Subject: Mist disinfection robot for hotels and hospitals

Hello,

We clean hotels and hospitals under contract. At night our staff treat the rooms with hand sprayers, in masks. We want a self-driving robot that goes from room to room and fills each one with a fine disinfectant mist. We would take 1,000 a year.

It carries 15 litres of dilute, mildly oxidising disinfectant, puts out at least 1.5 litres an hour without leaving wet floors, and runs 4.5 hours on a charge. Cleaners fill it from a jug, so it may be 900 mm high at most. It must turn on the spot inside a 650 mm circle, because that is what we have between bed and wall. Two people must be able to lift it, so 50 kg dry is the limit.

Our floors are smooth, but there are ramps of up to 8 degrees, door sills of 8 mm and open stairs. In empty corridors it should do 0.7 m/s. It must stay put on a ramp with the power off, and an emergency stop must cut drive and mist. No leak or stuck part on the liquid side may wet the electrics.

It has to use our docks, which give 29.4 V and 8 A on two sprung contacts, one over the other, 62 and 79 mm above the floor. Our aiming nozzle, which is made for a 70 mm socket, must plug into the mist outlet.

The robots will be built by a small maker of service equipment. We aim at a works cost of 3,500 euros. The maker cannot pay for press dies, and two people assemble each robot by hand with simple jigs.

Kind regards

The designer's answer:

**1. What ramps, sills and corridors ask of the drive**

At the limit the robot weighs 50 + 15 = 65 kg. On an 8 degree ramp that takes 65 × 9.81 × sin 8° × 0.065 m = 5.8 N m on 130 mm wheels. 0.7 m/s is 103 rpm. My own estimate is 44 kg dry, 59 kg full.

**2. Turning inside 650 mm**

Driven wheels at the rear with castors in front would be steadier. But an axle 150 mm behind the centre of a 500 mm body sweeps 2 × (250 + 150) = 800 mm. So the axle goes through the middle, and the round body turns within its own outline.

Four corner castors would then hold it upright, but their swivel circles of 134 mm run into the battery, which I want low in the centre. Two twin-wheel castors go on the centre line instead, 168 mm before and behind the axle. The price is that hardly anything but the driven wheels resists sideways lean.

**3. Keeping the wheels down and the body upright**

At the foot of a ramp the castors bridge the corner. With their contacts 148 mm before and 188 mm behind the axle, the wheels must drop 148 × tan 8° × 188/336 = 11.6 mm. Each wheel therefore slides on a vertical profile rail, 15 mm down and 10 mm up. Two springs a side push it down with 2.33 N/mm × 24 mm = 56 N each.

In roll these springs give 4 × 2.33 N/mm × 183² = 312 N m/rad. The weight takes away 65 × 9.81 × 0.4 = 255, with the centre of mass about 0.4 m up. A light push would lay the robot on its stops. Springs stiff enough to prevent that would lift the castors on a sill, so an 8 mm anti-roll bar links the two carriers. It adds about 1,200 N m/rad and leaves both wheels free to move together. A 40 N push at the collar then leans the body by about 1.5 degrees.

**4. Motor inside the wheel**

Only 74 mm lie between wheel and battery, and the suspension needs most of that. A geared motor of this torque is usually over 100 mm long. An ungeared outer-rotor motor fits inside the wheel: 4 N m rated, 10 N m peak, 130 rpm, so 0.88 m/s. A spring-applied brake of 4 N m sits on each carrier. The two hold 8 N m without power, against 5.8.

**5. Mist without a pump**

A pressure nozzle needs a high-pressure pump to make droplets this fine. A bought four-disc ultrasonic unit makes 2 l/h from 100 W, in a shallow tray. An 80 mm fan blows the mist up a 75 mm pipe and out of the top.

A low tank would steady the robot but needs a lift pump beside the electronics. I put the tank above the tray, as a ring round the pipe, and feed it down through one solenoid valve. The end of the filler throat sets the full level, 143 mm over the tank's floor: 10.5 dm² × 1.43 dm = 15 l.

**6. A dry side and a wet side**

The top plate divides the robot. The belt ring seals on it, so the plate becomes a tray, and its lead grommets have raised sleeves. Its one open hole lies over a recess in the rear cover, where a leak runs outside. The fan draws its air there too, through a washable foam filter, and not past the boards.

If the valve sticks, a standpipe in the mist tray leads its flow through a hose to the floor. A second float also cuts the valve's supply. Tray and hood are PP, the tank is HDPE, the pipe PVC, and the screws in the mist 316 stainless.

**7. Frame and skin for 3,500 euros**

A cast base would save screws but needs its own tool. The cost aim and the ban on press dies lead to flat laser-cut S355 plates, held apart by posts from bar stock. The skin is different: 1,000 a year carries moulds, so housing, covers, rings and skirt are mouldings.

Large mouldings scatter in size. Opposite housing screws are 468 mm apart, and at ±0.22% that is ±1.0 mm. So the top plate has radial slots of 4.5 × 6 mm there, which still centre the ring.

**8. Seeing, stopping, charging**

A lidar looks out through a slot with 240 degrees clear. A depth camera, five twin ultrasonic sensors and two side sensors cover what it misses in front and at the sides. To the rear, drop sensors alone would let it back into someone, so two more ultrasonic sensors look out there, 85 mm to each side of the middle. They point 20 degrees outwards; whether they still see a leg close behind the charging block is to be tested. Six drop sensors watch for stairs. The front pair looks 71 mm ahead of the castor's contact, so the robot keeps to 0.3 m/s unless the camera sees level floor.

Seven lithium cells in series charge at 29.4 V, as the dock gives. With 30 Ah they would last 777 Wh / 166 W = 4.7 h, a margin that ageing uses up. So the pack has 40 Ah: 25.9 V × 40 Ah = 1,036 Wh, or 6.2 h when new. Its 56 cells, 21 mm across and 70 mm long, stand in eight rows of seven in a case of 190 × 170 × 90 mm. Either of the two stop buttons works two relays in series and drops the brakes.

**Making**

- Injection moulding: skin, mist tray, hood. Walls are drafted; the holes in the skirt's wall are drilled afterwards in a jig, and so is the stop button's hole in the housing, which leans 9 degrees to the draw.
- Rotational moulding: the tank, drafted both ways from half height.
- Laser cutting, with bends where needed: plates, shelves, brackets, straps.
- Turning and milling: posts, axles, drums, wheel covers, carriers.
- Bending and hardening: the anti-roll bar.
- Pressing, coiling and sawing: tyres, springs and pipes.
- Die cutting on steel rule: deck, filter, hood gasket, stop washers.
- Bought: castors, rails, brakes, stators, magnet rings, battery, computer, driver, sensors, atomiser, fan, valve.

**Assembly**

1. Build the wheels; the drum goes over the stator in a guided jig, because the magnets pull sideways.
2. Fit castors, rail posts with rails, and the anti-roll bar to the base plate.
3. Add carriers, guide posts, wheels, springs and battery.
4. Screw down the board tray, which preloads the springs. Fit electronics, lidar and columns.
5. Build the mist unit on the top plate, lower it on, then add pipe and tank.
6. Lower the housing, raise the skirt, close the covers.

Wheel leads have a loop for the suspension. The leads to housing and rear cover have 300 mm of slack, so these parts come off before they are unplugged. Tank and tray drain through a tap in the rear recess.

**Check against the brief**

- 15 litres: just missed. The sum gives 15.0, but the tank's rounded corners and beads take almost 0.1 of that. The filler throat must be made 3 mm shorter, which adds 0.3, and the first tanks must be measured, as moulded ones scatter.
- Oxidising disinfectant: not shown. It also wets the ABS collar and the silicone hoses. The buyer must name the product and its strength, and samples must be soaked in it before release.
- 1.5 l/h and dry floors: to be tested. The atomiser is rated at 2 l/h, but some mist settles in the pipe and runs back.
- 4.5 h: to be tested. At 80% of its capacity the battery still gives 40 × 25.9 × 0.8 / 166 = 5.0 h, run empty, where 30 Ah would give 3.7. The 166 W must be measured, to show that enough is left for the way to the dock.
- 900 mm high: met, 802.
- 650 mm circle: met, 552 over the charging strips.
- 50 kg dry: met by estimate, 44; to be weighed.
- 8 degree ramp: torque and brakes met. On the ramp the full robot pulls downhill with 81 N and the springs press the tyres down with 224 N, so these need a friction of about 0.36; to be tested on wet floor. At a crest the buffers touch and one castor lifts slightly.
- 8 mm sill: within the 10 mm of upward travel; climbing it is to be tested.
- 0.7 m/s: met, 0.88 on level floor.
- Stairs: to be tested. Just after a reversal a castor still points outwards and the warning shrinks to 31 mm. From 0.3 m/s the robot stops in 40 mm, so it drives the first 200 mm, ten times the castor's trail, at 0.15 m/s, where 20 is enough.
- Emergency stop: met; the two relays feed both motor driver and sprayer. The button at the rear is only 236 mm up, awkward for someone in front, so a second, sealed one sits on the deck beside the screen. It reaches 24 mm below the deck's face, which leaves 16 mm to the tank.
- Dry electrics: missed. The drain hose and the overflow hose are joined to the tray's spigots below the top plate, and the drain hose also to the tap's elbow; a leak there would drip just behind or in front of the boards. Each hose needs a jacket round its joints that drains outside. Their course has to be worked out: the overflow hose passes the battery cradle with 2.5 mm to spare, and the drain's jacket must take in the elbow. The sealed step-up converter hangs under the plate, because on top a leak from the tank could wet its plugs. The rest is to be tested. A full brake stop can send a little liquid over the standpipe to the floor. Slotted walls across the tray must calm the surge and still pass a stuck valve's flow. Their place, height and slots have to be worked out together with the fan's air, which has only about 20 mm between its duct and the liquid. They are to be tested on the way down a ramp: the pipe stands 109 mm before the tray's middle, so the slope alone takes 109 × tan 8° = 15 of its 19 mm above the liquid. The model below has neither the jackets nor the walls; both hold up its release.
- Dock and nozzle: met; strips at 62 and 79 mm, and a 70 mm socket in the grille.
- 3,500 euros: not costed. Stock bar, flat plates and bought modules serve it. Quotes for them and for the moulds have to be added up before release, and the maker asked whether it can pay for the moulds.
- No press dies: met, as the sheet metal is laser-cut and bent. Assembly by two people with simple jigs is to be tried on the first robot.

Two service trade-offs remain. The atomiser is reached only by lifting off housing and tank, and for a wheel change the base covers and the skirt must come off first.

design.py (build123d, millimetres) builds the pieces and their assembly, and ends with product, the parts list, where each made piece names the folder of its shop programs. Its other words: bodies: what moves as one, the first standing still; joins: how the copies of a body hold; joints: a tree, each at 0 in the pose drawn; holds_by: the pair that keeps a setting, or hand, or load; stops: copies that meet at the end of a range; loops: pins that close a linkage; rolls: how it runs on the floor; springs: their two ends; cables: drawn only; order: each copy with the way it comes from, and how far; show: about six seconds of the product at work; along: threaded on before the wire is fixed; in_place: wound, tied or threaded where it sits; carries: the load of its use; yearly: how many are made in a year; spec: the ratings, loads, sizes and flows of such a product; drives: what moves each axis; tools: tool points with their payload. Part 1 of 4:

FILE: design.py
"""Autonomous disinfection robot: a two-wheeled base under a 15 litre ultrasonic mist sprayer. The front is -y."""

import functools
import math

from build123d import *


# ---- Skin: heights are above the floor, bearings are degrees from the front towards +x
BODY_R = 250
WALL = 3
DRAFT = 1  # degrees, on walls
RIB_DRAFT = 0.6  # degrees, on bosses and in the lidar slot
SKIRT_Z, RING_Z, COVER_Z, BELT_Z, HOUSING_Z, COLLAR_Z = 39, 106, 115, 328, 340, 802
SKIRT_H, RING_H, COVER_H, BELT_H = RING_Z - SKIRT_Z, COVER_Z - RING_Z, BELT_Z - COVER_Z, HOUSING_Z - BELT_Z

SKIRT_TOP_R, SKIRT_LOW_R, SKIRT_ROUND = 249.5, 247.5, 36
SONAR_Z, SONAR_PITCH, SONAR_COUNT = 87, 85, 5
SONAR_PANEL, SONAR_PANEL_DEPTH = (68, 28), 0.8
PROBE_D, PROBE_PITCH, SONAR_SCREW_DROP = 18, 25, 7.5
LAMP_BEARING, LAMP_Z, LAMP_D = 30, 93, 5
WELL_R, WELL_BEARINGS, WELL_D = 222, (58, 116, 138), 10
WELL_SLOT_L = 5.2  # the slots for the skirt screws
ARCH, ARCH_ROUND = (219, 82), 20  # to x, half length
ARCH_WALL_H, ARCH_WALL_X = 17, 125
DROP_AT = [(81, -219), (172, -101), (81, 219)]
DROP_WELL_D, DROP_SEAT_Z, DROP_D = 15, 60, 10
BLOCK_Y, BLOCK_Z, BLOCK_W, BLOCK_H = -90, 69, 26, 33
BLOCK_SEAT_X, BLOCK_L = 216, 24.5
NOSE_W, NOSE_H, NOSE_L, NOSE_RISE, EYE_D = 14, 15, 9, 1, 8
BLOCK_SCREWS = [(6, 9.5), (-6, -9.5)]
CHARGE_SEAT_Y, CHARGE_Z, CHARGE_L = 241, 69, 31
CHARGE_W, CHARGE_H = 84, 52
CHARGE_CHIN, CHARGE_SCREW_X = 10, 31
CHARGE_GROOVE, CHARGE_GROOVE_RISE = (3, 1, 20), (-8, 1)  # wide, deep, long
STRIP, STRIP_RISE, STRIP_SCREW_X = (48, 11, 3), (-7, 10), 17
TERMINAL_X, TERMINAL_SPACER, CHARGE_LEAD_X = 8, (6, 3.2, 7), -19
SEAT_PLAY = 0.5

RING_R, RING_T = 253, 4
RING_LIP_R, RING_LIP_H, RING_LIP_PLAY = 241.7, 5, 2.2
BELT_LIP_H, BELT_LIP_PLAY, FOOT_SCREW_R, FOOT_RIB = 10, 1, 234, 1.8
RING_SEAL, RING_SEAL_FITTED = (490, 482, 2), 1.25  # foam between belt ring and top plate

SEAM, COVER_PLAY = 0.1, 0.8  # each base cover stops so far short of the middle, and of each ring
SLOT_LOW, SLOT_HIGH, SLOT_END_Y, SLOT_SWEEP, SLOT_ROUND = 215, 260, -62, 30, 5
WINDOW_Z, WINDOW, WINDOW_LAP, PANE_T = 291, (121, 32), 4, 2
COVER_SCREW_X, COVER_SCREW_Z, COVER_WELL_D = 241, (137, 290), 7
POCKET_Y, POCKET_Z, POCKET, POCKET_T = 207, 214, (84, 108), 2.5
STOP_Z, STOP_HOLE, SWITCH_Z, SWITCH_HOLE = 236, 22.3, 185, 23
INLET_Y, INLET_Z, INLET_W = 141, 212, 74  # the recess of air filter and drain tap: its back, sill and width
FILTER_W, FILTER_T, TAP_WINDOW = 86, 10, (38, 46, 8)  # the window's width, height and rise over the tap

WAIST_Z, WAIST_R, FLARE_H = 400, 241, 52
HOUSING_TAPER, HOUSING_CROWN, HOUSING_LEAN = 11, 11, 5  # from the waist to the deck
HOUSING_STEP, HOUSING_WALL, RIM_ROUND = 20, 4.25, 2
DECK_Z, DECK_TILT, DECK_Y, DECK_R, DECK_T, DECK_GAP = 751, 9.3, 2.3, 215.5, 2, 0.4
SCREEN_Y, SCREEN, SCREEN_BODY = -162, (122, 72), (112, 62, 9)
DECK_STOP_AT, DECK_STOP_DEEP = (-95, -152), 24  # the second stop button, measured in the deck's plane; it must clear the tank
COLLAR_Y, COLLAR_HALF, COLLAR_DRAFT = 49, 158.5, 4.5
COLLAR_FULLNESS = (3, 2.5)  # front and rear: 2 would be a circle
LEDGE_DROP, HALO_W, HALO_T = 4, 8.5, 2.8
HALO_FOOT, HALO_LEDS = 1, (1, 7)  # the light's foot, and the LED strip's edges from the collar's rim
HALO_PLAY, GRILLE_PLAY = 0.6, 0.8  # a side, more than the mouldings scatter; clear silicone fills the light's
COLLAR_SCREW_PITCH, COLLAR_POST_Z = 218, 785
FUNNEL_R, FUNNEL_DROP, SPIGOT_D, SPIGOT_DROP = 141, 73, 69.4, 100
SPIGOT_STEP_DROP = 84
THROAT_Y, THROAT_D, THROAT_TOP_Z, THROAT_END_Z = 136, 46, 780, 672  # its end sets the full level, 15 litres
VENT_PIPE, VENT_SOCKET_H = (8, 6, 80), 10
HALO_LEAD_X = 151.5
GRILLE_R, GRILLE_HUB_R, GRILLE_DISH, GRILLE_SLOTS = 140, 62, 22, 80
NOZZLE_D, NOZZLE_DEPTH = 70, 16
GUARD_PITCH, GUARD_BARS = 8, 7

# ---- Frame
PLATE_Z, PLATE_T, PLATE_R, PLATE_REAR_Y = 98, 5, 238, 233
TOP_T, TOP_R = 4, 246
FOOT_SLOT_L = 6  # the top plate's slots for the housing screws
PLATE_TOP, TOP_Z = PLATE_Z + PLATE_T, BELT_Z - TOP_T
COLUMN_D, COLUMN_L = 16, TOP_Z - PLATE_TOP
COLUMNS = [(x, y) for x in (-125, 125) for y in (-90, 120)]
SHEET, BEND_R = 2, 2
BRACKET_X, BRACKET_W, BRACKET_FOOT, BRACKET_EAR = 224, 24, 20, 4.5
BRACKET_PITCH, BRACKET_HOLE_Y = 12, 13
BATTERY, BATTERY_Z, BATTERY_PLAY = (170, 190, 90), 47, 0.4
PAD, PAD_FITTED = (25, 160, 5), 3.5  # foam under the strap
CRADLE_W, STRAP_W, HAT_FOOT_Y, HAT_SCREW_Y, CRADLE_SCREW_X = 96, 30, 119, 111, 36
LIDAR_Y, LIDAR_D, LIDAR_Z, LIDAR_BASE_H, LIDAR_HEAD_H, LIDAR_PITCH = -205, 76, 196, 23, 36, (40, 26)
SHELF_HALF, SHELF_FOOT, SHELF_Y, SHELF_W, SHELF_SCREWS = 50, 73, -198, 56, (130, 28)
CAMERA, CAMERA_Y, CAMERA_PITCH = (90, 25, 25), -212, 45
CAMERA_BRACKET_W, CAMERA_FOOT, CAMERA_SCREW_Y = 70, 26, 17
SPEAKER_AT, SPEAKER_W, SPEAKER_PITCH, SPEAKER_CUT = (-165, 105), 52, 42, 46
AIR_HOLE_R, AIR_HOLE_FROM = 232, 147

# ---- Running gear
WHEEL_D, TYRE_W, TREADS, TREAD = 130, 38, 64, (2.6, 1.5)
SIDEWALL_BORE, SIDEWALL_T = 88, 3
WHEEL_X, AXLE_Z = 159, WHEEL_D / 2  # WHEEL_X: the inner face of the wheel cover, from which the wheel's stations count
CASTOR_Y, CASTOR_D, CASTOR_W, CASTOR_WHEEL_W, CASTOR_TRAIL = 168, 75, 53, 18, 20
CASTOR_PLATE, CASTOR_PLATE_T, CASTOR_PITCH, CASTOR_RACE = 60, 4, 46, 7
CASTOR_SWEEP = 134
# Hub motor
DRUM_D, DRUM_BORE, DRUM_STEP_D, DRUM_HUB_D = 112, 98, 92, 38
DRUM_FROM, DRUM_FLOOR, DRUM_FACE, DRUM_HUB_END = 3, 36, 40, 47
LID_SPIGOT, LID_BOSS_D, LID_BOSS_L, LID_SCREW_R, LID_SCREWS = 5, 46, 12, 52.5, 6
LID_FLATS, LID_FLATS_L = 38, 11  # they drive the brake's disc
BRAKE_D, BRAKE_L, BRAKE_DISC, BRAKE_PITCH, BRAKE_THREAD_L = 84, 18, (62, 4), 70, 12
INNER_BEARING, OUTER_BEARING, SEAL = (15, 32, 9), (12, 28, 8), (15, 26, 7)  # 6002, 6001, DIN 3760
STACK_D, STACK_FROM, STACK_L, STATOR_BORE, STATOR_YOKE_D, TEETH, MAGNETS = 88, 10, 21, 17, 58, 27, 30  # 16 kPa in the air gap at 4 N m
AXLE_END, AXLE_COLLAR_D, AXLE_BORE, AXLE_FLATS = -43, 20, 7, 12
FLATS_L, FLATS_PLAY = 21.3, 0.15  # their outer shoulder places the wheel; the inner one leaves room for the carrier's plate as rolled
AXLE_NECK_D, AXLE_NECK_TO, SEAL_RAMP = 14, -17, 2  # seal and bearing pass clear over the flats
WAVE_WASHER = (18, 12.2, 0.2, 0.8)  # outside, inside, sheet, working height
KEY, KEY_DEPTH = (5, 16), 3  # DIN 6885
LEAD_HOLE_D, LEAD_MOUTH_D, STATOR_HOLE_R, STATOR_HOLE_D = 3.5, 4.5, 19, 10
PRESS, SLIP, GLUE, LEAD_IN = 0.01, 0.015, 0.05, 0.5
WIRE_BUSH = (LEAD_HOLE_D - GLUE, 3.1, 7)  # it lines each cross hole of the axle
# Suspension
BUMP, DROOP = 10, 15  # the foot of an 8 degree ramp takes 12 of the droop
POST_X, POST_Y, POST_D, POST_BORE = 130, 58, 10, 12  # the posts only keep the springs straight, and stand clear of the carrier
CARRIER_T, CARRIER_HALF, CARRIER_LEG, CARRIER_HORN = 20, 68, 42, 20
CARRIER_BAR, CARRIER_WINDOW = 40, (56, 24, 30)  # the window's width, height and rise over the axle
CLAMP_GAP, CAP_L, CAP_T, CAP_PITCH = 0.3, 46, 8, 29
STOP_WASHER_T, BUFFER, BUFFER_X = 2, (15, 8), 132
CARRIER_LOW = PLATE_TOP + STOP_WASHER_T + DROOP
CARRIER_HIGH = CARRIER_LOW + CARRIER_BAR
SPRING_WIRE, SPRING_OD, SPRING_COILS, SPRING_L, SPRING_FREE = 1.8, 16, 16, 55, 79
SPRING_SEAT = (20, 10.5, 2)  # ISO 7089 M10
TRAY_Z = CARRIER_HIGH + SPRING_SEAT[2] + SPRING_L
RAIL, RAIL_PITCH, RAIL_SINK, RAIL_SEAT = (15, 112, 10), 40, 4.5, 1  # miniature profile rail 15
CARRIAGE, CARRIAGE_H, CARRIAGE_HOLES, CARRIAGE_PITCH, CARRIAGE_SEAT = (32, 42.1, 12), 16, (25, 20), 43, 3.5
RAIL_POST, RAIL_POST_PITCH, RAIL_SEAT_W = (40, TRAY_Z - PLATE_TOP, 16), 24, RAIL[0] + 0.1
RAIL_X, RAIL_Z = POST_X - CARRIER_T / 2 + CARRIAGE_SEAT - CARRIAGE_H, (PLATE_TOP + TRAY_Z) / 2
CARRIAGE_Z = RAIL_Z + (DROOP - BUMP) / 2
ROLL_BAR_D, ROLL_BAR_BEND, ROLL_BAR_Y, ROLL_BAR_TILT = 8, 16, -143, 5
ROLL_ARM_X, ROLL_ARM_L, ROLL_TIP_X = 94, 112, 134
ROLL_BEARING, ROLL_BEARING_PITCH = (30, 34, 12.5), 20
ROLL_BEARING_X = ROLL_ARM_X - ROLL_BAR_BEND - ROLL_BEARING[0] / 2 + 1  # the bearings reach into the bends, which keep the bar from wandering
ROLL_SLEEVE, ROLL_SLOT = (10, 12), (14, 10.1, 15.5)
WHEEL_SLOT, CARRIER_SLOT_HALF = (154, 209, 68), 45  # from x, to x, half length
CARRIER_SLOT_X, AXLE_SLOT_X = 118, 112  # where the opening starts in the base plate, and in the skirt

# ---- Electronics
TRAY, TRAY_Y = (296, 184, TOP_T), 12
TRAY_TOP = TRAY_Z + TRAY[2]
BOARD_T, STANDOFF_H, BOARD_INSET, BOARD_CORNER, BOARD_SPAN = 1.6, 10, 5, 3, 100
POWER_BOARD, POWER_BOARD_AT = (140, 112), (-74, 44)
MIST_BOARD, MIST_BOARD_AT = (70, 90), (160, 0)
COMPUTER, COMPUTER_AT = (90, 84, 38), (50, 45)
DRIVER, DRIVER_AT = (130, 56, 28), (0, -47)
BOOSTER, BOOSTER_AT = (74, 74, 32), (-158, 0)
EAR, EAR_T, PLUG = 12, 2, (14, 9, 8)
POWER_PLUGS = {"battery": (-48, 48), "switch": (50, 48), "charge": (35, 48), "stop": (63, 8), "deck stop": (-18, 48), "driver": (-48, -46), "sprayer": (-18, -47), "computer": (63, 28), "link": (63, -6.5),
               "sprayer bus": (63, -18.5), "left sensors": (63, -32), "right sensors": (49, -49), "ring": (35, -49), "left brake": (23, -49), "right brake": (12, -49)}
MIST_PLUGS = {"power": (12, 38), "bus": (-29, -18), "booster": (-28, 20), "collar": (29, 20), "valve": (29, 4), "fan": (29, -12), "float": (-10, -39), "level": (10, -39)}
PLUG_H = 7
HUB, HUB_AT, HUB_PLUG = (48, 24, 10), (126, -134), (8, 6, 6)
HUB_PLUGS = {"bus": (-19, 6), "rear": (-9.5, 6), "rear sonar": (0, 6), "side": (9.5, 6), "wheel": (19, 6), "front": (-15, -6), "lamp": (0, -6), "sonar": (15, -6)}
GROMMET_HOLE, GROMMET_BORE, SMALL_HOLE, GRIP_BORE, TWIN_GRIP_BORE, SLEEVE_H = 20, 15, 10, 4, 8, 14
LOOM_Z, TIE_Z, TIE, TIE_HEAD = TRAY_TOP + 61, 245, (3.6, 1.2), (4.6, 6.4, 6.2)
TIED_D = (4, 6.4)  # what lies beside a column: one lead, or both charge leads
PLATE_GROMMETS = [(-107, -63), (107, -63), (-100, -160), (100, -160), (100, 178)]
TOP_GROMMETS = [(160, 80), (160, -80), (100, -183), (-160, 60)]

# ---- Sprayer
BASIN, BASIN_ROUND, BASIN_Z, BASIN_H, BASIN_FLANGE = (164, 254), 27, 338, 102, 19
BASIN_FEET, ATOMISER_EARS = (120, 150), 128
HOOD_SCREWS = [(x, y) for x in (-96, 96) for y in (-100, 0, 100)] + [(0, -141), (0, 141)]
GASKET_T, HOOD_GASKET_T, GASKET_FITTED = 2, 3, 1.6
HOOD_Z = BASIN_Z + BASIN_H + GASKET_FITTED
HOOD_CONE_R, HOOD_CONE_H, SOCKET_H = 70, 46, 22
RISER_D, RISER_WALL, RISER_TOP_Z, RISER_BEVEL = 75, 2.5, 723, 0.8
CORD, CORD_FITTED, SEAL_PLUG_D = 3, 2.4, 16
RISER_Z = HOOD_Z + HOOD_CONE_H + WALL
FAN_Y, FAN, FAN_T, FAN_PITCH, FAN_BORE, FAN_HUB, BAFFLE_H = -75, 80, 25, 71.5, 76.4, 35, 22
ATOMISER, DISC_D, DISC_PITCH = (112, 84, 32), 20, 40
VALVE_AT, FLOAT_AT, GLAND_AT, LEVEL_AT, DRAIN_AT, OVERFLOW_AT = (64, -18), (-64, -18), (-64, 108), (-128, -60), (-64, 114), (60, -109)
SPIGOT_L, HOSE_WALL, DRAIN_BORE, DRAIN_GROMMET, OVERFLOW_BORE = 36, 2, 10, (16, 11), 15  # bores of the hoses; hole and bore of the grommet
STANDPIPE_H, STANDPIPE_BORE, OVERFLOW_END_Z = 80, 12, 46  # 19 over the working level; it takes all that the open valve gives, 2.3 l/min, at a head of 16
DRAIN_BEND_R, DRAIN_TILT, DRAIN_RUN, ELBOW_L = 35, 40, 36, 20
TAP_BRACKET_W, TAP_BRACKET_HEAD, TAP_SCREW_PITCH, TAP_SCREW_Y = 36, (50, 60), 20, 14
G_HALF, G_QUARTER = 20.96, 13.16  # pipe threads G1/2 and G1/4
TANK_BOSS_HOLE, TANK_BOSS_FLANGE, TANK_BOSS_D, TANK_BOSS_L = 26, (34, 3), 28, 12
TANK_Z, TANK_H, TANK_R, TANK_WALL, TANK_ROUND, TANK_DRAFT, PASSAGE_R, FILLER_D = 525, 160, 195, 4, 20, 2, 45, 50
BEAD_X, BEAD_L, BEAD_R, BEAD_DEPTH = 96, 200, 25, 4
TANK_SHELF_T, TANK_POST_PITCH, TANK_TAB, TAB_R = 2.5, 296, (40, 85), TANK_R + 1
TANK_STRAP_Y, TANK_STRAP_FOOT, TANK_STRAP_SCREW_X, TANK_PAD, TANK_PAD_X = -18, 219, 211, (40, 25, 5), 148
TANK_POST_L = TANK_Z - TANK_SHELF_T - BELT_Z

CLEAR = {2: 2.4, 2.2: 2.6, 2.9: 3.4, 3: 3.4, 3.5: 4, 4: 4.5, 4.2: 4.8, 5: 5.5, 6: 6.6}  # clearance holes by screw
PITCH = {2: 0.4, 3: 0.5, 4: 0.7, 5: 0.8, 6: 1, 22: 1.5, G_QUARTER: 1.337, G_HALF: 1.814}  # of threads
RUN_ON = 3  # a blind hole is drilled so many pitches past its thread
PILOT = {2.2: 1.75, 2.9: 2.3, 3.5: 2.8, 4.2: 3.35}  # holes for screws that cut their own thread
INSERT_L = {3: 6, 4: 8}  # brass inserts, for the screws that are undone in service

UP = (Align.CENTER, Align.CENTER, Align.MIN)
DOWN = (Align.CENTER, Align.CENTER, Align.MAX)
CUT, KEEP = Mode.SUBTRACT, Mode.INTERSECT
SIDES = (-1, 1)


def tan(degrees):
    return math.tan(math.radians(degrees))


def grid(x_pitch, y_pitch, at=(0, 0)):
    return [(at[0] + i * x_pitch / 2, at[1] + j * y_pitch / 2) for i in SIDES for j in SIDES]


def around(bearing, r):
    return r * math.sin(math.radians(bearing)), -r * math.cos(math.radians(bearing))


def facing(bearing, r, z):
    """A place on the round body whose z points outwards and whose y points up."""
    return Rot(0, 0, bearing) * Pos(0, -r, z) * Rot(90, 0, 0)


def outline(corners, plane=Plane.XY):
    """A polygon through (u, v), or (u, v, radius) where the corner is rounded."""
    with BuildSketch(plane) as sketch:
        Polygon(*[c[:2] for c in corners], align=None)
        for c in corners:
            if len(c) > 2:
                fillet(sketch.vertices().sort_by_distance((c[0], c[1], 0))[0], c[2])
    return sketch.sketch


def both_halves(right):
    """The corners of an outline that is the same on both sides of u = 0."""
    return right + [(-c[0], *c[1:]) for c in reversed(right)]


def turned(corners):
    """The solid that an outline of (r, z) sweeps about z."""
    with BuildPart() as solid:
        revolve(outline(corners, Plane.XZ), Axis.Z)
    return solid.part


def post(d, z0, z1, draft=0, mode=Mode.ADD):
    """A round boss or hole at each current place: d across at z0, and narrowing by its draft towards z1."""
    ends = (d / 2, d / 2 - abs(z1 - z0) * tan(draft))
    with Locations((0, 0, min(z0, z1))):
        if draft:
            Cone(*(ends if z1 > z0 else ends[::-1]), abs(z1 - z0), align=UP, mode=mode)
        else:
            Cylinder(d / 2, abs(z1 - z0), align=UP, mode=mode)


def tube(outer, inner, z0, z1):
    post(outer, z0, z1)
    post(inner, z0, z1, mode=CUT)


def pilot(screw, z0, z1):
    """A moulded hole, open at z0, in which a screw cuts its own thread."""
    post(PILOT[screw], z0, z1, RIB_DRAFT, CUT)


def insert_hole(screw, z0, way):
    """A moulded hole, open at z0, for a heat-set insert."""
    post(screw + 1, z0, z0 + way * (INSERT_L[screw] + 2), mode=CUT)


def tapped(d, z0, z1):
    """A blind metric thread, open at z0."""
    post(d, z0, z1, mode=CUT)
    post(d - PITCH[d], z0, z1 + math.copysign(RUN_ON * PITCH[d], z1 - z0), mode=CUT)


def drill(places, d, z0, z1):
    with Locations(*places):
        post(d, z0, z1, mode=CUT)


def drafted(width, height, corner, plane, length, draft):
    """A rounded rectangle on a plane, drawn out along its normal and narrowing as it goes."""
    with BuildPart() as solid:
        with BuildSketch(plane):
            RectangleRounded(width, height, corner)
        extrude(amount=length, taper=draft)
    return solid.part


# ======== Skirt: origin in the middle of its underside

SONAR_BEARINGS = [math.degrees(math.asin((k - SONAR_COUNT // 2) * SONAR_PITCH / BODY_R)) for k in range(SONAR_COUNT)]
SONAR_BEARINGS += [180 - bearing for bearing in SONAR_BEARINGS[1:4:2]]  # two look backwards, beside the charge block
WELLS = [around(side * bearing, WELL_R) for side in SIDES for bearing in WELL_BEARINGS]
DROPS = [(side * x, y) for x, y in DROP_AT for side in SIDES]
WELL_TOP = PLATE_Z - SKIRT_Z
SKIRT_LEAN = math.degrees(math.atan((SKIRT_TOP_R - SKIRT_LOW_R) / SKIRT_H))
SKIRT_FLARE = SKIRT_ROUND * tan(SKIRT_LEAN)


def skirt_r(z):
    """The outer radius of the skirt's straight wall, at a height above the floor."""
    return SKIRT_LOW_R + (SKIRT_TOP_R - SKIRT_LOW_R) * (z - SKIRT_Z) / SKIRT_H


def wall_seat(bearing, z, z0=0):
    """A place on the skirt's outside, square to its leaning wall."""
    return facing(bearing, skirt_r(z), z - z0) * Rot(SKIRT_LEAN, 0, 0)


def block_seat(side, z0=0):
    return Pos(side * BLOCK_SEAT_X, BLOCK_Y, BLOCK_Z - z0) * Rot(0, 0, side * 90) * Rot(90 + RIB_DRAFT, 0, 0)


def charge_seat(z0=0):
    return facing(180, CHARGE_SEAT_Y, CHARGE_Z - z0) * Rot(RIB_DRAFT, 0, 0)


def skirt_bowl(inset, rise=0):
    """A flat floor that rounds into the leaning wall."""
    top, r = SKIRT_H + rise, SKIRT_ROUND - inset
    with BuildPart() as bowl:
        with BuildSketch(Plane.XZ):
            with BuildLine():
                blend = EllipticalCenterArc((SKIRT_LOW_R - inset - r, SKIRT_ROUND), r + SKIRT_FLARE, r, start_angle=270, arc_size=90 - SKIRT_LEAN)
                Polyline(blend @ 1, (skirt_r(SKIRT_Z + top) - inset, top), (0, top), (0, inset), blend @ 0)
            make_face()
        revolve(axis=Axis.Z)
    return bowl.part


def skirt_hollows(grow):
    """The seats of the three blocks and the wells of screws and drop sensors, all open downwards; grow adds a wall round them."""
    with BuildPart() as hollows:
        seats = [(block_seat(side, SKIRT_Z), BLOCK_W, BLOCK_H) for side in SIDES] + [(charge_seat(SKIRT_Z), CHARGE_W, CHARGE_H)]
        for seat, width, height in seats:
            roof = Plane(seat * Pos(0, height / 2 + SEAT_PLAY + grow) * Rot(-RIB_DRAFT, 0, 0) * Pos(0, 0, SKIRT_ROUND) * Rot(90, 0, 0))
            add(drafted(width + 2 * (SEAT_PLAY + grow), 2 * (SKIRT_ROUND + grow), 0.5 + grow, roof, SKIRT_H, -RIB_DRAFT))
        with Locations(*WELLS):
            post(WELL_D + 2 * grow, -1, WELL_TOP - WALL + grow, RIB_DRAFT)
        with Locations(*DROPS):
            post(DROP_WELL_D + 2 * grow, -1, DROP_SEAT_Z - SKIRT_Z + grow, RIB_DRAFT)
    return hollows.part


def wheel_openings(start, end, half, corner, grow=0):
    """Of both wheels, with the narrower part for carrier and brake."""
    near, step, narrow = start - grow, WHEEL_SLOT[0] - grow, CARRIER_SLOT_HALF + grow
    rear = [(end + grow, half + grow, corner + grow), (step, half + grow, 5 + grow), (step, narrow, 5 - grow), (near, narrow, 5 + grow)]
    with BuildSketch() as openings:
        with PolarLocations(0, 2):
            add(outline(rear + [(x, -y, r) for x, y, r in reversed(rear)]))
    return openings.sketch


def wheel_arches(grow):
    with BuildPart() as arches:
        extrude(wheel_openings(AXLE_SLOT_X, *ARCH, ARCH_ROUND, grow), ARCH_WALL_H, dir=(0, 0, 1), taper=DRAFT)
    return arches.part


def skirt_room(wall, rise=1):
    with BuildPart() as fences:  # low walls keep the leads from the wheels
        add(wheel_arches(wall))
        add(drafted(2 * ARCH_WALL_X, 2 * BODY_R, 1, Plane.XY, 2 * ARCH_WALL_H, -DRAFT), mode=CUT)
    with BuildPart() as room:
        add(skirt_bowl(wall, rise))
        add(skirt_hollows(wall), mode=CUT)
        add(fences.part, mode=CUT)
    return room.part


def sonar_panels():
    """The shallow panels round the ultrasonic probes: five drawn straight to the front, two to the rear."""
    with BuildPart() as panels:
        for pitch, count, way in ((SONAR_PITCH, SONAR_COUNT, 1), (2 * SONAR_PITCH, 2, -1)):
            with BuildSketch(Plane.XZ):
                with Locations((0, SONAR_Z - SKIRT_Z)), GridLocations(pitch, 0, count, 1):
                    SlotOverall(*SONAR_PANEL)
            extrude(amount=way * 2 * BODY_R)
        add(skirt_bowl(SONAR_PANEL_DEPTH), mode=CUT)
    return panels.part


def skirt_side_holes():
    """The places of the holes that are drilled through the skirt's wall after moulding, by diameter."""
    sonars = [wall_seat(bearing, SONAR_Z, SKIRT_Z) for bearing in SONAR_BEARINGS]
    blocks, rear = [block_seat(side, SKIRT_Z) for side in SIDES], charge_seat(SKIRT_Z)
    return {
        PROBE_D: [seat * Pos(side * PROBE_PITCH / 2, 0) for seat in sonars for side in SIDES],
        CLEAR[2]: [seat * Pos(0, -SONAR_SCREW_DROP) for seat in sonars],
        LAMP_D: [wall_seat(side * LAMP_BEARING, LAMP_Z, SKIRT_Z) for side in SIDES],
        CLEAR[2.2]: [seat * Pos(*at) for seat in blocks for at in BLOCK_SCREWS],
        CLEAR[2.9]: [rear * Pos(side * CHARGE_SCREW_X, STRIP_RISE[1]) for side in SIDES],
        SMALL_HOLE: [seat * Pos(0, NOSE_RISE) for seat in blocks] + [rear * Pos(CHARGE_LEAD_X, y) for y in STRIP_RISE],  # leads
    }


def make_skirt(drilled=True):
    with BuildPart() as skirt:
        add(skirt_bowl(0))
        add(skirt_hollows(0), mode=CUT)
        add(skirt_room(WALL), mode=CUT)
        add(sonar_panels(), mode=CUT)
        add(wheel_arches(0), mode=CUT)
        with Locations(*[(0, side * CASTOR_Y) for side in SIDES]):
            post(CASTOR_SWEEP, -1, SKIRT_ROUND / 2, DRAFT, CUT)
        drill([OVERFLOW_AT], OVERFLOW_BORE + 4 * HOSE_WALL, 0, WALL)
        with BuildSketch():  # radial slots take up the skirt's shrinkage and keep it centred
            with Locations(*[Pos(x, y) * Rot(0, 0, math.degrees(math.atan2(y, x))) for x, y in WELLS]):
                SlotOverall(WELL_SLOT_L, CLEAR[4])
        extrude(amount=WELL_TOP, mode=CUT)
        drill(DROPS, DROP_D, 0, DROP_SEAT_Z - SKIRT_Z + WALL)
        for d, places in skirt_side_holes().items() if drilled else []:
            drill(places, d, -2 * WALL, 1)
    return skirt.part


# ======== Blocks on the skirt: origin in the middle of the open back, z outwards


def block_body(inset, z0=0):
    with BuildPart() as body:
        add(drafted(BLOCK_W - 2 * inset, BLOCK_H - 2 * inset, 3.5 - inset, Plane.XY.offset(z0), BLOCK_L - inset - z0, RIB_DRAFT))
        nose = Plane((0, NOSE_RISE, BLOCK_L - WALL))
        add(drafted(NOSE_W - 2 * inset, NOSE_H - 2 * inset, 3 - inset, nose, NOSE_L + WALL - inset, DRAFT))
    return body.part


def make_side_block():
    with BuildPart() as block:
        add(block_body(0))
        add(block_body(SHEET), mode=CUT)
        with Locations(*BLOCK_SCREWS):
            post(4.8, BLOCK_L - SHEET, 0, RIB_DRAFT)
            pilot(2.2, 0, 8)
        drill([(0, NOSE_RISE)], EYE_D, BLOCK_L, BLOCK_L + NOSE_L)
    return block.part


def charge_body(inset, z0=0):
    with BuildPart() as body:
        add(drafted(CHARGE_W - 2 * inset, CHARGE_H - 2 * inset, 6 - inset, Plane.XY.offset(z0), CHARGE_L - inset - z0, DRAFT))
        chin = Plane((0, inset + CHARGE_CHIN - CHARGE_H / 2, CHARGE_L), z_dir=(0, CHARGE_L, -CHARGE_CHIN - 2))
        split(bisect_by=chin, keep=Keep.TOP)
    return body.part


def make_charge_block():
    with BuildPart() as block:
        add(charge_body(0))
        add(charge_body(WALL), mode=CUT)
        wide, deep, long = CHARGE_GROOVE
        flank = CHARGE_W / 2 - (CHARGE_L - long) * tan(DRAFT)
        for side in SIDES:
            for y in CHARGE_GROOVE_RISE:
                add(drafted(2 * deep, wide, deep / 2, Plane((side * flank, y, CHARGE_L - long)), long, -DRAFT), mode=CUT)
        with Locations(*[(side * CHARGE_SCREW_X, STRIP_RISE[1]) for side in SIDES]):
            post(6.4, CHARGE_L - WALL, 0, RIB_DRAFT)
            pilot(2.9, 0, 12)
        drill([(side * STRIP_SCREW_X, y) for side in SIDES for y in STRIP_RISE], CLEAR[3], CHARGE_L - WALL, CHARGE_L)
        drill([(TERMINAL_X, y) for y in STRIP_RISE], TERMINAL_SPACER[0] + 0.5, CHARGE_L - WALL, CHARGE_L)  # each lead's brass spacer bears on its strip
    return block.part


STRIP_TAPS = [(x, 0) for x in (-STRIP_SCREW_X, TERMINAL_X, STRIP_SCREW_X)]


def make_charge_strip():
    with BuildPart() as strip:
        with BuildSketch():
            RectangleRounded(*STRIP[:2], 2)
        extrude(amount=STRIP[2])
        drill(STRIP_TAPS, 3, 0, STRIP[2])  # M3
    return strip.part


# ======== Rings: origin in the middle, at the lower edge of what shows


def make_light_ring():
    """It is taped onto the skirt's rim; its lip stiffens it, and clears the skirt by more than the two mouldings scatter."""
    inner, lip = RING_R - RING_T, skirt_r(PLATE_TOP) - WALL - RING_LIP_PLAY
    with BuildPart() as ring:
        add(turned([(RING_R, 0, 2), (RING_R - 0.2, RING_H, 2), (inner, RING_H), (inner - 0.1, WALL), (RING_LIP_R - 0.1, WALL),
                    (RING_LIP_R, -RING_LIP_H), (lip - 0.1, -RING_LIP_H), (lip, 0)]))
    return ring.part


FOOT_BEARINGS = range(45, 360, 90)
FOOT_SCREWS = [around(bearing, FOOT_SCREW_R) for bearing in FOOT_BEARINGS]


BELT_WAIST, INSERT_BOSS_D = BELT_H - WALL / 2, 10


def make_belt_ring():
    """The housing stands on its shoulder, with an elastic adhesive round the lip. Its inner wall seals on the top plate, which so becomes a tray; its bosses take the screws from below."""
    lip, top, web = BODY_R - HOUSING_WALL - BELT_LIP_PLAY, BELT_H + BELT_LIP_H, BELT_H - WALL
    with BuildPart() as ring:
        add(turned([(BODY_R - WALL, 0), (BODY_R, 0), (BODY_R - 0.15, BELT_H), (lip, BELT_H), (lip - 0.4, top), (lip - WALL, top), (lip - WALL - 0.2, BELT_WAIST),
                    (lip - WALL - 0.05, RING_SEAL_FITTED), (lip - 0.6, RING_SEAL_FITTED), (lip - 0.45, web), (BODY_R - WALL - 0.15, web)]))
        rib = lip - WALL / 2 - FOOT_SCREW_R
        for bearing in FOOT_BEARINGS:  # two ribs tie each boss to the wall
            for side in SIDES:
                root = Rot(0, 0, bearing) * Pos(side * INSERT_BOSS_D / 3, -FOOT_SCREW_R - rib / 2, BELT_WAIST) * Rot(180, 0, 0)
                add(drafted(FOOT_RIB, rib, 0.3, Plane(root), BELT_WAIST - WALL, RIB_DRAFT))
        with Locations(*FOOT_SCREWS):
            post(INSERT_BOSS_D, BELT_WAIST, 0, RIB_DRAFT)
            post(INSERT_BOSS_D, BELT_WAIST, BELT_H + 0.5, RIB_DRAFT)
            insert_hole(4, 0, 1)
    return ring.part


# ======== Base covers: origin on the robot's axis, at their lower edge

COVER_SCREWS = [(side * COVER_SCREW_X, z - COVER_Z) for side in SIDES for z in COVER_SCREW_Z]


def cover_half(side):
    """Half of the round wall, on the side of +y or -y."""
    with BuildPart() as half:
        tube(2 * BODY_R, 2 * (BODY_R - WALL), COVER_PLAY, COVER_H - COVER_PLAY)
        split(bisect_by=Plane((0, side * SEAM, 0), z_dir=(0, side, 0)))
    return half.part


def lidar_slot(grow):
    """The slot that the lidar looks through: its back is a V, its floor and ceiling open towards the front."""
    reach, low, high = BODY_R + 10, SLOT_LOW - COVER_Z - grow, SLOT_HIGH - COVER_Z + grow
    end_x = math.sqrt(BODY_R**2 - SLOT_END_Y**2)
    tip = SLOT_END_Y - end_x * tan(SLOT_SWEEP) + grow / math.cos(math.radians(SLOT_SWEEP))
    back = tip + reach * tan(SLOT_SWEEP)
    rise, lead = BODY_R * tan(RIB_DRAFT), (reach - BODY_R) * tan(RIB_DRAFT)
    with BuildPart() as slot:
        extrude(outline([(-reach, low - lead), (0, low + rise), (0, high - rise), (-reach, high + lead)], Plane.YZ), reach, both=True)
        extrude(outline([(-reach, -reach), (reach, -reach), (reach, back), (0, tip), (-reach, back)]), COVER_H, dir=(0, 0, 1), mode=KEEP)
        fillet([e for e in slot.edges() if 0 < abs(e.center().X) < reach - 1 and e.center().Y > tip], SLOT_ROUND + grow)
    return slot.part


def lidar_notch():
    """The lidar stands through the tip of the V and the slot's floor, and the cover slides on past it."""
    r, flare = LIDAR_D / 2 + 2, LIDAR_D * tan(DRAFT)
    with BuildPart() as notch:
        with BuildSketch(Plane((0, LIDAR_Y, SLOT_LOW - COVER_Z - 2 * WALL))):
            Circle(r)
            Polygon((-r, 0), (r, 0), (r + flare, LIDAR_D), (-r - flare, LIDAR_D), align=None)
        extrude(amount=SLOT_HIGH - SLOT_LOW + WALL)
    return notch.part


def pill(grow, z):
    with BuildPart() as prism:
        with BuildSketch(Plane.XZ):
            with Locations((0, z)):
                SlotOverall(WINDOW[0] + 2 * grow, WINDOW[1] + 2 * grow)
        extrude(amount=BODY_R + WALL)
    return prism.part


def make_front_cover():
    with BuildPart() as lining:
        add(lidar_slot(WALL))
        with Locations(*[Pos(x, 0, z) * Rot(90, 0, 0) for x, z in COVER_SCREWS]):  # screw bosses
            post(7, SHEET / 2, BODY_R / 3, -RIB_DRAFT)
            insert_hole(3, SHEET / 2, 1)
        Cylinder(BODY_R - WALL / 2, COVER_H, align=UP, mode=KEEP)
    with BuildPart() as cover:
        add(cover_half(-1))
        add(lining.part)
        add(lidar_slot(0), mode=CUT)
        add(lidar_notch(), mode=CUT)
        add(pill(0.2, WINDOW_Z - COVER_Z), mode=CUT)
    return cover.part


def rear_hollows(grow, floor):
    """The pocket of the two switches and the four screw wells, all open to the rear."""
    with BuildPart() as hollows:
        panel = Plane(facing(180, POCKET_Y - floor, POCKET_Z - COVER_Z))
        add(drafted(POCKET[0] + 2 * grow, POCKET[1] + 2 * grow, 10 + grow, panel, BODY_R - POCKET_Y + 2 * WALL, -2 * DRAFT))
        well, web = COVER_WELL_D + 1.4 * grow, 3 * grow  # a well's wall runs out to the cover's
        for x, z in COVER_SCREWS:
            with BuildSketch(Plane((x + math.copysign(web / 2, x), SHEET / 2 + POCKET_T - floor, z), x_dir=(1, 0, 0), z_dir=(0, 1, 0))):
                SlotOverall(well + web, well) if grow else Circle(well / 2)
            extrude(amount=BODY_R / 2.5, taper=-RIB_DRAFT)
    return hollows.part


# The drain hose leaves its spigot downwards, bends aside and ends on the elbow behind the tap
DRAIN_BEND_Z = BASIN_Z - SPIGOT_L - 4
TAP_X = DRAIN_AT[0] - DRAIN_BEND_R * (1 - math.cos(math.radians(DRAIN_TILT))) - DRAIN_RUN * math.sin(math.radians(DRAIN_TILT))
TAP_Z = DRAIN_BEND_Z - DRAIN_BEND_R * math.sin(math.radians(DRAIN_TILT)) - DRAIN_RUN * math.cos(math.radians(DRAIN_TILT))
TAP_Y, FILTER_Z = DRAIN_AT[1] + ELBOW_L + SHEET, TOP_Z - FILTER_T


def inlet_recess(grow):
    """Open to the rear and upwards: the fan draws its air here and not through the base, and a leak runs out here. Its wider top takes the filter."""
    with BuildPart() as recess:
        for width, sill, corner in ((INLET_W, INLET_Z, 10), (FILTER_W, FILTER_Z, 1)):
            height = HOUSING_Z + FLARE_H - sill + grow
            back = Plane(facing(180, INLET_Y - grow, sill - grow + height / 2 - COVER_Z) * Pos(-TAP_X, 0))
            add(drafted(width + 2 * grow, height, corner + grow, back, BODY_R - INLET_Y, -DRAFT))
    return recess.part


def make_rear_cover():
    with BuildPart() as lining:
        add(rear_hollows(WALL, POCKET_T))
        add(inlet_recess(WALL))
        Cylinder(BODY_R - WALL / 3, TOP_Z - COVER_Z - SEAT_PLAY, align=UP, mode=KEEP)
    with BuildPart() as cover:
        add(cover_half(1))
        add(lining.part)
        add(rear_hollows(0, 0), mode=CUT)
        add(inlet_recess(0), mode=CUT)
        drill([Pos(x, 0, z) * Rot(-90, 0, 0) for x, z in COVER_SCREWS], CLEAR[3.5], 0, 2 * WALL)
        drill([facing(180, POCKET_Y, STOP_Z - COVER_Z)], STOP_HOLE, -WALL, 0)
        drill([facing(180, POCKET_Y, SWITCH_Z - COVER_Z)], SWITCH_HOLE, -WALL, 0)
        with BuildSketch(facing(180, INLET_Y, TAP_Z + TAP_WINDOW[2] - COVER_Z) * Pos(-TAP_X, 0)):  # the cover slides on over the tap
            RectangleRounded(*TAP_WINDOW[:2], 4)
        extrude(amount=-WALL, mode=CUT)
    return cover.part


def inlet_corners(width, front, r, corner):
    """From a straight front edge out to a chord of the body."""
    right, left = TAP_X - width / 2, TAP_X + width / 2
    return [(right, front, corner), (left, front, corner)] + [(x, math.sqrt(r * r - x * x), corner) for x in (left, right)]


FILTER = [(x - TAP_X, y - INLET_Y, r) for x, y, r in inlet_corners(FILTER_W + 2, INLET_Y, TOP_R - 2, 3)]


def make_air_filter():
    """Open-cell foam, a little wider than its slot, on whose ledges it lies; it pulls out to the rear for washing."""
    with BuildPart() as foam:
        extrude(outline(FILTER), FILTER_T)
    return foam.part


def make_camera_window():
    """Origin on the robot's axis, level with the window's middle."""
    with BuildPart() as flange:
        tube(2 * (BODY_R - WALL), 2 * (BODY_R - WALL - PANE_T), -WINDOW[1], WINDOW[1])
        add(pill(WINDOW_LAP, 0), mode=KEEP)
    with BuildPart() as hollow:
        add(pill(-PANE_T, 0))
        Cylinder(BODY_R - PANE_T, 2 * WINDOW[1], mode=KEEP)
    with BuildPart() as window:
        tube(2 * BODY_R, 2 * (BODY_R - WALL), -WINDOW[1], WINDOW[1])
        add(pill(0, 0), mode=KEEP)
        add(flange.part)
        add(hollow.part, mode=CUT)
    return window.part


# ======== Housing: origin in the middle of its foot

COLLAR_SCREWS = grid(COLLAR_SCREW_PITCH, COLLAR_SCREW_PITCH)
DECK_STRETCH = 1 / math.cos(math.radians(DECK_TILT))


def deck_place(drop=0, z0=0, y0=0):
    """The deck's plane, or one drop below it, seen from an origin at (0, y0, z0)."""
    return Pos(0, -y0, DECK_Z - z0) * Rot(DECK_TILT, 0, 0) * Pos(0, 0, -drop)


@functools.cache
def housing_body(inset, below=0):
    """The flared, slightly crowned cone that leans back, lofted through level circles; it runs on past the deck."""
    with BuildPart() as body:
        for z in range(HOUSING_Z, COLLAR_Z, HOUSING_STEP):
            up, foot = (z - WAIST_Z) / (DECK_Z - WAIST_Z), (HOUSING_Z - WAIST_Z) / (DECK_Z - WAIST_Z)
            cone = [WAIST_R - HOUSING_TAPER * t - HOUSING_CROWN * t * t for t in (up, foot)]
            flare = min(max((WAIST_Z - z) / FLARE_H, 0), 1)
            with BuildSketch(Plane((0, HOUSING_LEAN * max(up, 0) ** 2, z - HOUSING_Z - below))):
                Circle(cone[0] + (BODY_R - cone[1]) * flare**2 * (3 - 2 * flare) - inset)
        loft()
    return body.part


def under_deck(body, drop):
    with BuildPart() as lower:
        add(body)
        split(bisect_by=Plane(deck_place(drop, HOUSING_Z)), keep=Keep.BOTTOM)
    return lower.part


def collar_posts(wall):
    """The hollow posts on which the collar is screwed, down to just under the deck."""
    with BuildPart() as posts:
        with Locations(*[(x, COLLAR_Y + y, COLLAR_POST_Z - HOUSING_Z) for x, y in COLLAR_SCREWS]):
            post(7.5 + 1.6 * wall, wall - WALL, DECK_Z - COLLAR_POST_Z - 2 * HOUSING_STEP, -DRAFT)
        split(bisect_by=Plane(deck_place(DECK_T + WALL + 1 - wall, HOUSING_Z)))
    return posts.part


def make_housing():
    with BuildPart() as recess:
        with Locations((0, DECK_Y)):
            post(2 * DECK_R, 0, COLLAR_Z)
        split(bisect_by=Plane(deck_place(DECK_T, HOUSING_Z)))
    with BuildPart() as housing:
        add(under_deck(housing_body(0), 0))
        fillet(housing.faces().sort_by(Axis.Z)[-1].edges(), RIM_ROUND)
        add(recess.part, mode=CUT)
        add(under_deck(housing_body(HOUSING_WALL, 0.5), DECK_T + WALL), mode=CUT)
        add(collar_posts(WALL))
        add(collar_posts(0), mode=CUT)
        top = COLLAR_POST_Z - HOUSING_Z
        drill([(x, COLLAR_Y + y) for x, y in COLLAR_SCREWS], CLEAR[2.9], top - 2 * WALL, top)
        drill([(0, COLLAR_Y)], 2 * GRILLE_R, DECK_Z - HOUSING_Z - FLARE_H, top)
        drill([deck_place(0, HOUSING_Z) * Pos(*DECK_STOP_AT)], STOP_HOLE, -DECK_T - 2 * WALL, 0)
        with Locations((0, SCREEN_Y, DECK_Z - HOUSING_Z + SCREEN_Y * tan(DECK_TILT))):
            Box(SCREEN_BODY[0] + 1, SCREEN_BODY[1] + 2, 2 * HOUSING_STEP, mode=CUT)
    return housing.part


# ======== Deck, collar and grille: the last two have their origin in the middle of the collar's top


def squircle(half, plane=Plane.XY, stretch=1):
    """The collar's rounded square, fuller at the front than at the rear."""
    points = []
    for degrees in range(0, 360, 10):
        c, s = math.cos(math.radians(degrees)), math.sin(math.radians(degrees))
        n = COLLAR_FULLNESS[s > 0]
        r = half / (abs(c) ** n + abs(s) ** n) ** (1 / n)
        points.append((r * c, r * s * stretch))
    with BuildSketch(plane) as sketch:
        with BuildLine():
            Spline(*points, periodic=True)
        make_face()
    return sketch.sketch

def make_deck():
    """Origin on the robot's axis, in the deck's underside."""
    with BuildPart() as deck:
        with BuildSketch():
            with Locations((0, DECK_Y * DECK_STRETCH)):
                Ellipse(DECK_R - DECK_GAP, (DECK_R - DECK_GAP) * DECK_STRETCH)
            with Locations((0, SCREEN_Y * DECK_STRETCH)):
                RectangleRounded(SCREEN[0] + DECK_GAP, SCREEN[1] + DECK_GAP, 1, mode=CUT)
        extrude(amount=DECK_T)
        extrude(squircle(COLLAR_HALF - WALL - 1, Plane((0, COLLAR_Y * DECK_STRETCH, 0)), DECK_STRETCH), DECK_T, mode=CUT)
        drill([DECK_STOP_AT], STOP_HOLE, 0, DECK_T)
    return deck.part


def collar_body(inset, top, bottom):
    with BuildPart() as body:
        loft([squircle(COLLAR_HALF - inset - z * tan(COLLAR_DRAFT), Plane.XY.offset(z)) for z in (bottom, top)])
    return body.part


FUNNEL_SLOPE = (FUNNEL_DROP - LEDGE_DROP) / (FUNNEL_R - SPIGOT_D / 2)
THROAT_AT = (0, THROAT_Y - COLLAR_Y)
THROAT_TOP, THROAT_END = THROAT_TOP_Z - COLLAR_Z, THROAT_END_Z - COLLAR_Z


def funnel(wall):
    """All that lies inside the funnel and its spigot, out to wall under their inner face. The spigot steps in to carry an O-ring."""
    bore, seat, step = SPIGOT_D / 2 - WALL + wall, RISER_D / 2 - RISER_WALL - CORD_FITTED - WALL + wall, WALL - wall - SPIGOT_STEP_DROP
    sink = wall * math.hypot(1, FUNNEL_SLOPE)
    neck = -FUNNEL_DROP - sink + (wall - WALL) * FUNNEL_SLOPE
    mouth = FUNNEL_R + (sink - wall / 2) / FUNNEL_SLOPE
    top, end = -LEDGE_DROP - wall / 2, -SPIGOT_DROP - WALL + wall
    return turned([(0, top), (mouth, top), (bore, neck), (bore - (neck - step) * tan(RIB_DRAFT), step), (seat, step), (seat - (step - end) * tan(RIB_DRAFT), end), (0, end)])


def make_collar():
    with BuildPart() as throat:  # the filler, which reaches into the tank
        with Locations(THROAT_AT):
            post(THROAT_D, THROAT_TOP - WALL, THROAT_END, DRAFT)
        chamfer(throat.faces().sort_by(Axis.Z)[0].edges(), 1.5)
        add(funnel(WALL / 2), mode=CUT)
    with BuildPart() as mouth:
        with Locations(THROAT_AT):
            post(THROAT_D - 1, THROAT_TOP, -FUNNEL_DROP, -RIB_DRAFT)
        add(funnel(0.8 * WALL), mode=KEEP)
    with BuildPart() as collar:
        add(collar_body(0, 0, -SPIGOT_DROP))
        add(collar_body(WALL, -LEDGE_DROP - WALL, -SPIGOT_DROP - 1), mode=CUT)
        split(bisect_by=Plane(deck_place(0, COLLAR_Z, COLLAR_Y)))
        loft([squircle(COLLAR_HALF - WALL + z * tan(DRAFT), Plane.XY.offset(z)) for z in (-LEDGE_DROP, 1)], mode=CUT)
        add(funnel(WALL))
        add(funnel(0), mode=CUT)
        add(throat.part)
        add(mouth.part)
        with Locations(THROAT_AT):
            post(THROAT_D - 2 * WALL, THROAT_TOP, THROAT_END + SHEET, DRAFT, CUT)
            post(VENT_PIPE[0] + 4, THROAT_END + SHEET, THROAT_END + SHEET + VENT_SOCKET_H, RIB_DRAFT)  # socket of the vent pipe
            post(VENT_PIPE[0] + GLUE, THROAT_END + SHEET, THROAT_END + SHEET + VENT_SOCKET_H, -RIB_DRAFT, CUT)
            post(VENT_PIPE[1], THROAT_END, THROAT_END + SHEET, mode=CUT)
        with BuildSketch(Plane((*THROAT_AT, THROAT_END))):  # strainer
            with PolarLocations(12, 18):
                SlotOverall(9, 1.5)
        extrude(amount=SHEET, mode=CUT)
        with Locations(*COLLAR_SCREWS):
            post(6.6, -LEDGE_DROP - WALL, COLLAR_POST_Z - COLLAR_Z, RIB_DRAFT)
            pilot(2.9, COLLAR_POST_Z - COLLAR_Z, -LEDGE_DROP - SHEET)
        drill([(HALO_LEAD_X, 0)], 4, -LEDGE_DROP - WALL, -LEDGE_DROP)  # the bonded light covers it
    return collar.part


def make_vent_pipe():
    """It lets the tank's air out past the liquid in the filler."""
    return ring(*VENT_PIPE)


def halo_band(outer, inner, thick):
    with BuildPart() as band:
        extrude(squircle(COLLAR_HALF - WALL - outer), thick)
        extrude(squircle(COLLAR_HALF - WALL - inner), thick, mode=CUT)
    return band.part


def make_collar_light():
    """Its foot is bonded to the collar's ledge, inside the LED strip."""
    with BuildPart() as light:
        add(halo_band(HALO_PLAY, HALO_W - HALO_FOOT, HALO_T))
        with Locations((0, 0, HALO_T - LEDGE_DROP)):
            add(halo_band(HALO_W - HALO_FOOT, HALO_W, LEDGE_DROP))
    return light.part


def make_collar_leds():
    return halo_band(*HALO_LEDS, LEDGE_DROP - HALO_T)


def grille_dish(drop):
    """All that lies over the dished face, or over one drop below it."""
    return turned([(0, WALL), (GRILLE_R + 1, WALL), (GRILLE_R + 1, -drop), (NOZZLE_D / 2, -GRILLE_DISH - drop), (0, -GRILLE_DISH - drop)])


GUARD_Z = -GRILLE_DISH - NOZZLE_DEPTH


def make_grille():
    with BuildPart() as grille:
        add(grille_dish(WALL))
        split(bisect_by=Plane.XY, keep=Keep.BOTTOM)
        half = COLLAR_HALF - WALL - HALO_W - GRILLE_PLAY
        loft([squircle(half + z * tan(DRAFT), Plane.XY.offset(z)) for z in (-LEDGE_DROP, 0)])
        post(NOZZLE_D + 2 * WALL, -GRILLE_DISH, GUARD_Z - SHEET, DRAFT)  # socket for a nozzle, which is an accessory
        add(turned([(0, -WALL), (GRILLE_R + 1, -WALL), (GRILLE_R + 1.1, -2 * WALL), (0, -2 * WALL)]) - grille_dish(WALL), mode=CUT)
        add(grille_dish(0), mode=CUT)
        post(NOZZLE_D, -GRILLE_DISH, GUARD_Z, DRAFT, CUT)
        with BuildSketch(Plane.XY.offset(GUARD_Z)):  # bars in its floor keep fingers and litter out of the riser
            Circle(NOZZLE_D / 2 - WALL)
            with GridLocations(GUARD_PITCH, 0, GUARD_BARS, 1):
                Rectangle(SHEET, NOZZLE_D, mode=CUT)
        extrude(amount=-SHEET, mode=CUT)
        with BuildSketch():
            with PolarLocations(0, GRILLE_SLOTS):
                Polygon((GRILLE_HUB_R, -1.2), (GRILLE_R - 1, -3.2), (GRILLE_R - 1, 3.2), (GRILLE_HUB_R, 1.2), align=None)
        extrude(amount=-GRILLE_DISH - WALL, mode=CUT)
    return grille.part


def make_filler_bung():
    """Origin in the face that lies on the throat."""
    r = THROAT_D / 2 - WALL + 0.3
    with BuildPart() as bung:
        add(turned([(0, -18), (r - 1, -18), (r, -15), (r, 0), (r + 3, 0), (r + 3, 2.5), (r - 2.5, 2.5), (r - 3, -15.5), (0, -15.5)]))
        add(drafted(2 * r - 3, 3, 1, Plane.XY.offset(-16), 18, DRAFT))  # grip
        drill([(0, r / 2)], 1.5, -18, 0)  # vent
    return bung.part


# ======== Frame: flat plates have their origin on the robot's axis, in their underside

POSTS = grid(2 * POST_X, 2 * POST_Y)
TANK_POSTS = grid(TANK_POST_PITCH, TANK_POST_PITCH)
CASTOR_SCREWS = [at for side in SIDES for at in grid(CASTOR_PITCH, CASTOR_PITCH, (0, side * CASTOR_Y))]
CRADLE_SCREWS = grid(2 * CRADLE_SCREW_X, 2 * HAT_SCREW_Y)
STRAP_SCREWS = [(0, side * HAT_SCREW_Y) for side in SIDES]
SPEAKER_SCREWS = grid(SPEAKER_PITCH, SPEAKER_PITCH, SPEAKER_AT)
BRACKET_HOLES = [(side * BRACKET_PITCH / 2, BRACKET_HOLE_Y) for side in SIDES]
LOWER_BRACKETS = [Rot(0, 0, turn) * Pos(BRACKET_X, 0, PLATE_TOP) for turn in (0, 180)]
UPPER_BRACKETS = [Rot(0, 0, turn) * Pos(BRACKET_X, 0, TOP_Z) * Rot(180, 0, 0) for turn in (0, 180)]
CAMERA_SCREWS = [(side * CAMERA_PITCH / 2, CAMERA_Y + CAMERA_SCREW_Y) for side in SIDES]
TRAY_GROMMETS = PLATE_GROMMETS[:2]
BUFFERS = [(side * BUFFER_X, 0) for side in SIDES]
RAIL_POST_SCREWS = grid(2 * (RAIL_X + RAIL_SEAT) - RAIL_POST[2], RAIL_POST_PITCH)
ROLL_BEARING_SCREWS = grid(2 * ROLL_BEARING_X, ROLL_BEARING_PITCH, (0, ROLL_BAR_Y))
TAP_BRACKET_PLACE, TAP_BRACKET_HOLES = Pos(TAP_X, TAP_Y, TOP_Z) * Rot(180, 0, 0), [(side * TAP_SCREW_PITCH / 2, TAP_SCREW_Y) for side in SIDES]
MIST_BOARD_PLACE = Pos(*MIST_BOARD_AT, TOP_Z - STANDOFF_H) * Rot(0, 180, 0)  # it hangs under the top plate, out of the spray's air and of any leak
COMPUTER_PLACE = Pos(*COMPUTER_AT, TRAY_TOP) * Rot(0, 0, 90)
DRIVER_PLACE = Pos(*DRIVER_AT, TRAY_TOP)
BOOSTER_PLACE = Pos(*BOOSTER_AT, TOP_Z) * Rot(0, 180, 0)  # it hangs there too


def plan(places, points):
    """Where points of a placed piece fall, seen from above."""
    return [tuple(round(v, 3) for v in (place * Pos(*at)).position)[:2] for place in places for at in points]


def board_holes(size, at=(0, 0)):
    """One in each corner, and two more in the middle of a long board."""
    span = [length - 2 * BOARD_INSET for length in size]
    return grid(*span, at) + (grid(0, span[1], at)[:2] if span[0] > BOARD_SPAN else [])


def ear_holes(size):
    return grid(size[0] + EAR, size[1] - 2 * EAR)


BASE_PLATE_TAPS = {4: WELLS + CRADLE_SCREWS + STRAP_SCREWS + grid(*SHELF_SCREWS, (0, SHELF_Y)) + plan(LOWER_BRACKETS, BRACKET_HOLES), 3: SPEAKER_SCREWS, 5: ROLL_BEARING_SCREWS}
TOP_PLATE_TAPS = {4: plan(UPPER_BRACKETS, BRACKET_HOLES) + CAMERA_SCREWS + plan([BOOSTER_PLACE], ear_holes(BOOSTER)) + plan([TAP_BRACKET_PLACE], TAP_BRACKET_HOLES),
                  3: board_holes(MIST_BOARD, MIST_BOARD_AT)}
BOARD_TRAY_TAPS = {4: plan([COMPUTER_PLACE], ear_holes(COMPUTER)) + plan([DRIVER_PLACE], ear_holes(DRIVER)), 3: board_holes(POWER_BOARD, POWER_BOARD_AT)}


def make_base_plate():
    with BuildPart() as plate:
        with BuildSketch():
            Circle(PLATE_R)
            split(bisect_by=Plane((0, PLATE_REAR_Y, 0), z_dir=(0, -1, 0)))
            RectangleRounded(BATTERY[0] + 2 * BATTERY_PLAY, BATTERY[1] + 2, 4, mode=CUT)
            notch = OVERFLOW_BORE + 3 * HOSE_WALL  # for the overflow hose
            with Locations((OVERFLOW_AT[0], OVERFLOW_AT[1] + notch / 2)):
                SlotCenterToCenter(notch, notch, rotation=90, mode=CUT)
            add(wheel_openings(CARRIER_SLOT_X, *WHEEL_SLOT[1:], 5), mode=CUT)
        extrude(amount=PLATE_T)
        holes = [(COLUMNS, CLEAR[6]), (POSTS + RAIL_POST_SCREWS + CASTOR_SCREWS, CLEAR[5]), (PLATE_GROMMETS, GROMMET_HOLE), ([SPEAKER_AT], SPEAKER_CUT)]
        for places, d in holes + [(places, d) for d, places in BASE_PLATE_TAPS.items()]:
            drill(places, d, 0, PLATE_T)
    return plate.part


def make_top_plate():
    """It parts the wet side from the electrics: its one open hole lies over the recess in the rear cover."""
    with BuildPart() as plate:
        post(2 * TOP_R, 0, TOP_T)
        extrude(outline(inlet_corners(INLET_W, AIR_HOLE_FROM, AIR_HOLE_R, 5)), TOP_T, mode=CUT)
        with BuildSketch():  # radial slots take up the belt ring's shrinkage and keep it centred; its bosses cover them
            with PolarLocations(FOOT_SCREW_R, len(FOOT_BEARINGS), FOOT_BEARINGS[0] - 90):
                SlotOverall(FOOT_SLOT_L, CLEAR[4])
        extrude(amount=TOP_T, mode=CUT)
        holes = [(COLUMNS + TANK_POSTS, CLEAR[6]), (grid(*BASIN_FEET), CLEAR[4.2]), (TOP_GROMMETS + [OVERFLOW_AT], GROMMET_HOLE), ([DRAIN_AT], DRAIN_GROMMET[0])]
        for places, d in holes + [(places, d) for d, places in TOP_PLATE_TAPS.items()]:
            drill(places, d, 0, TOP_T)
    return plate.part
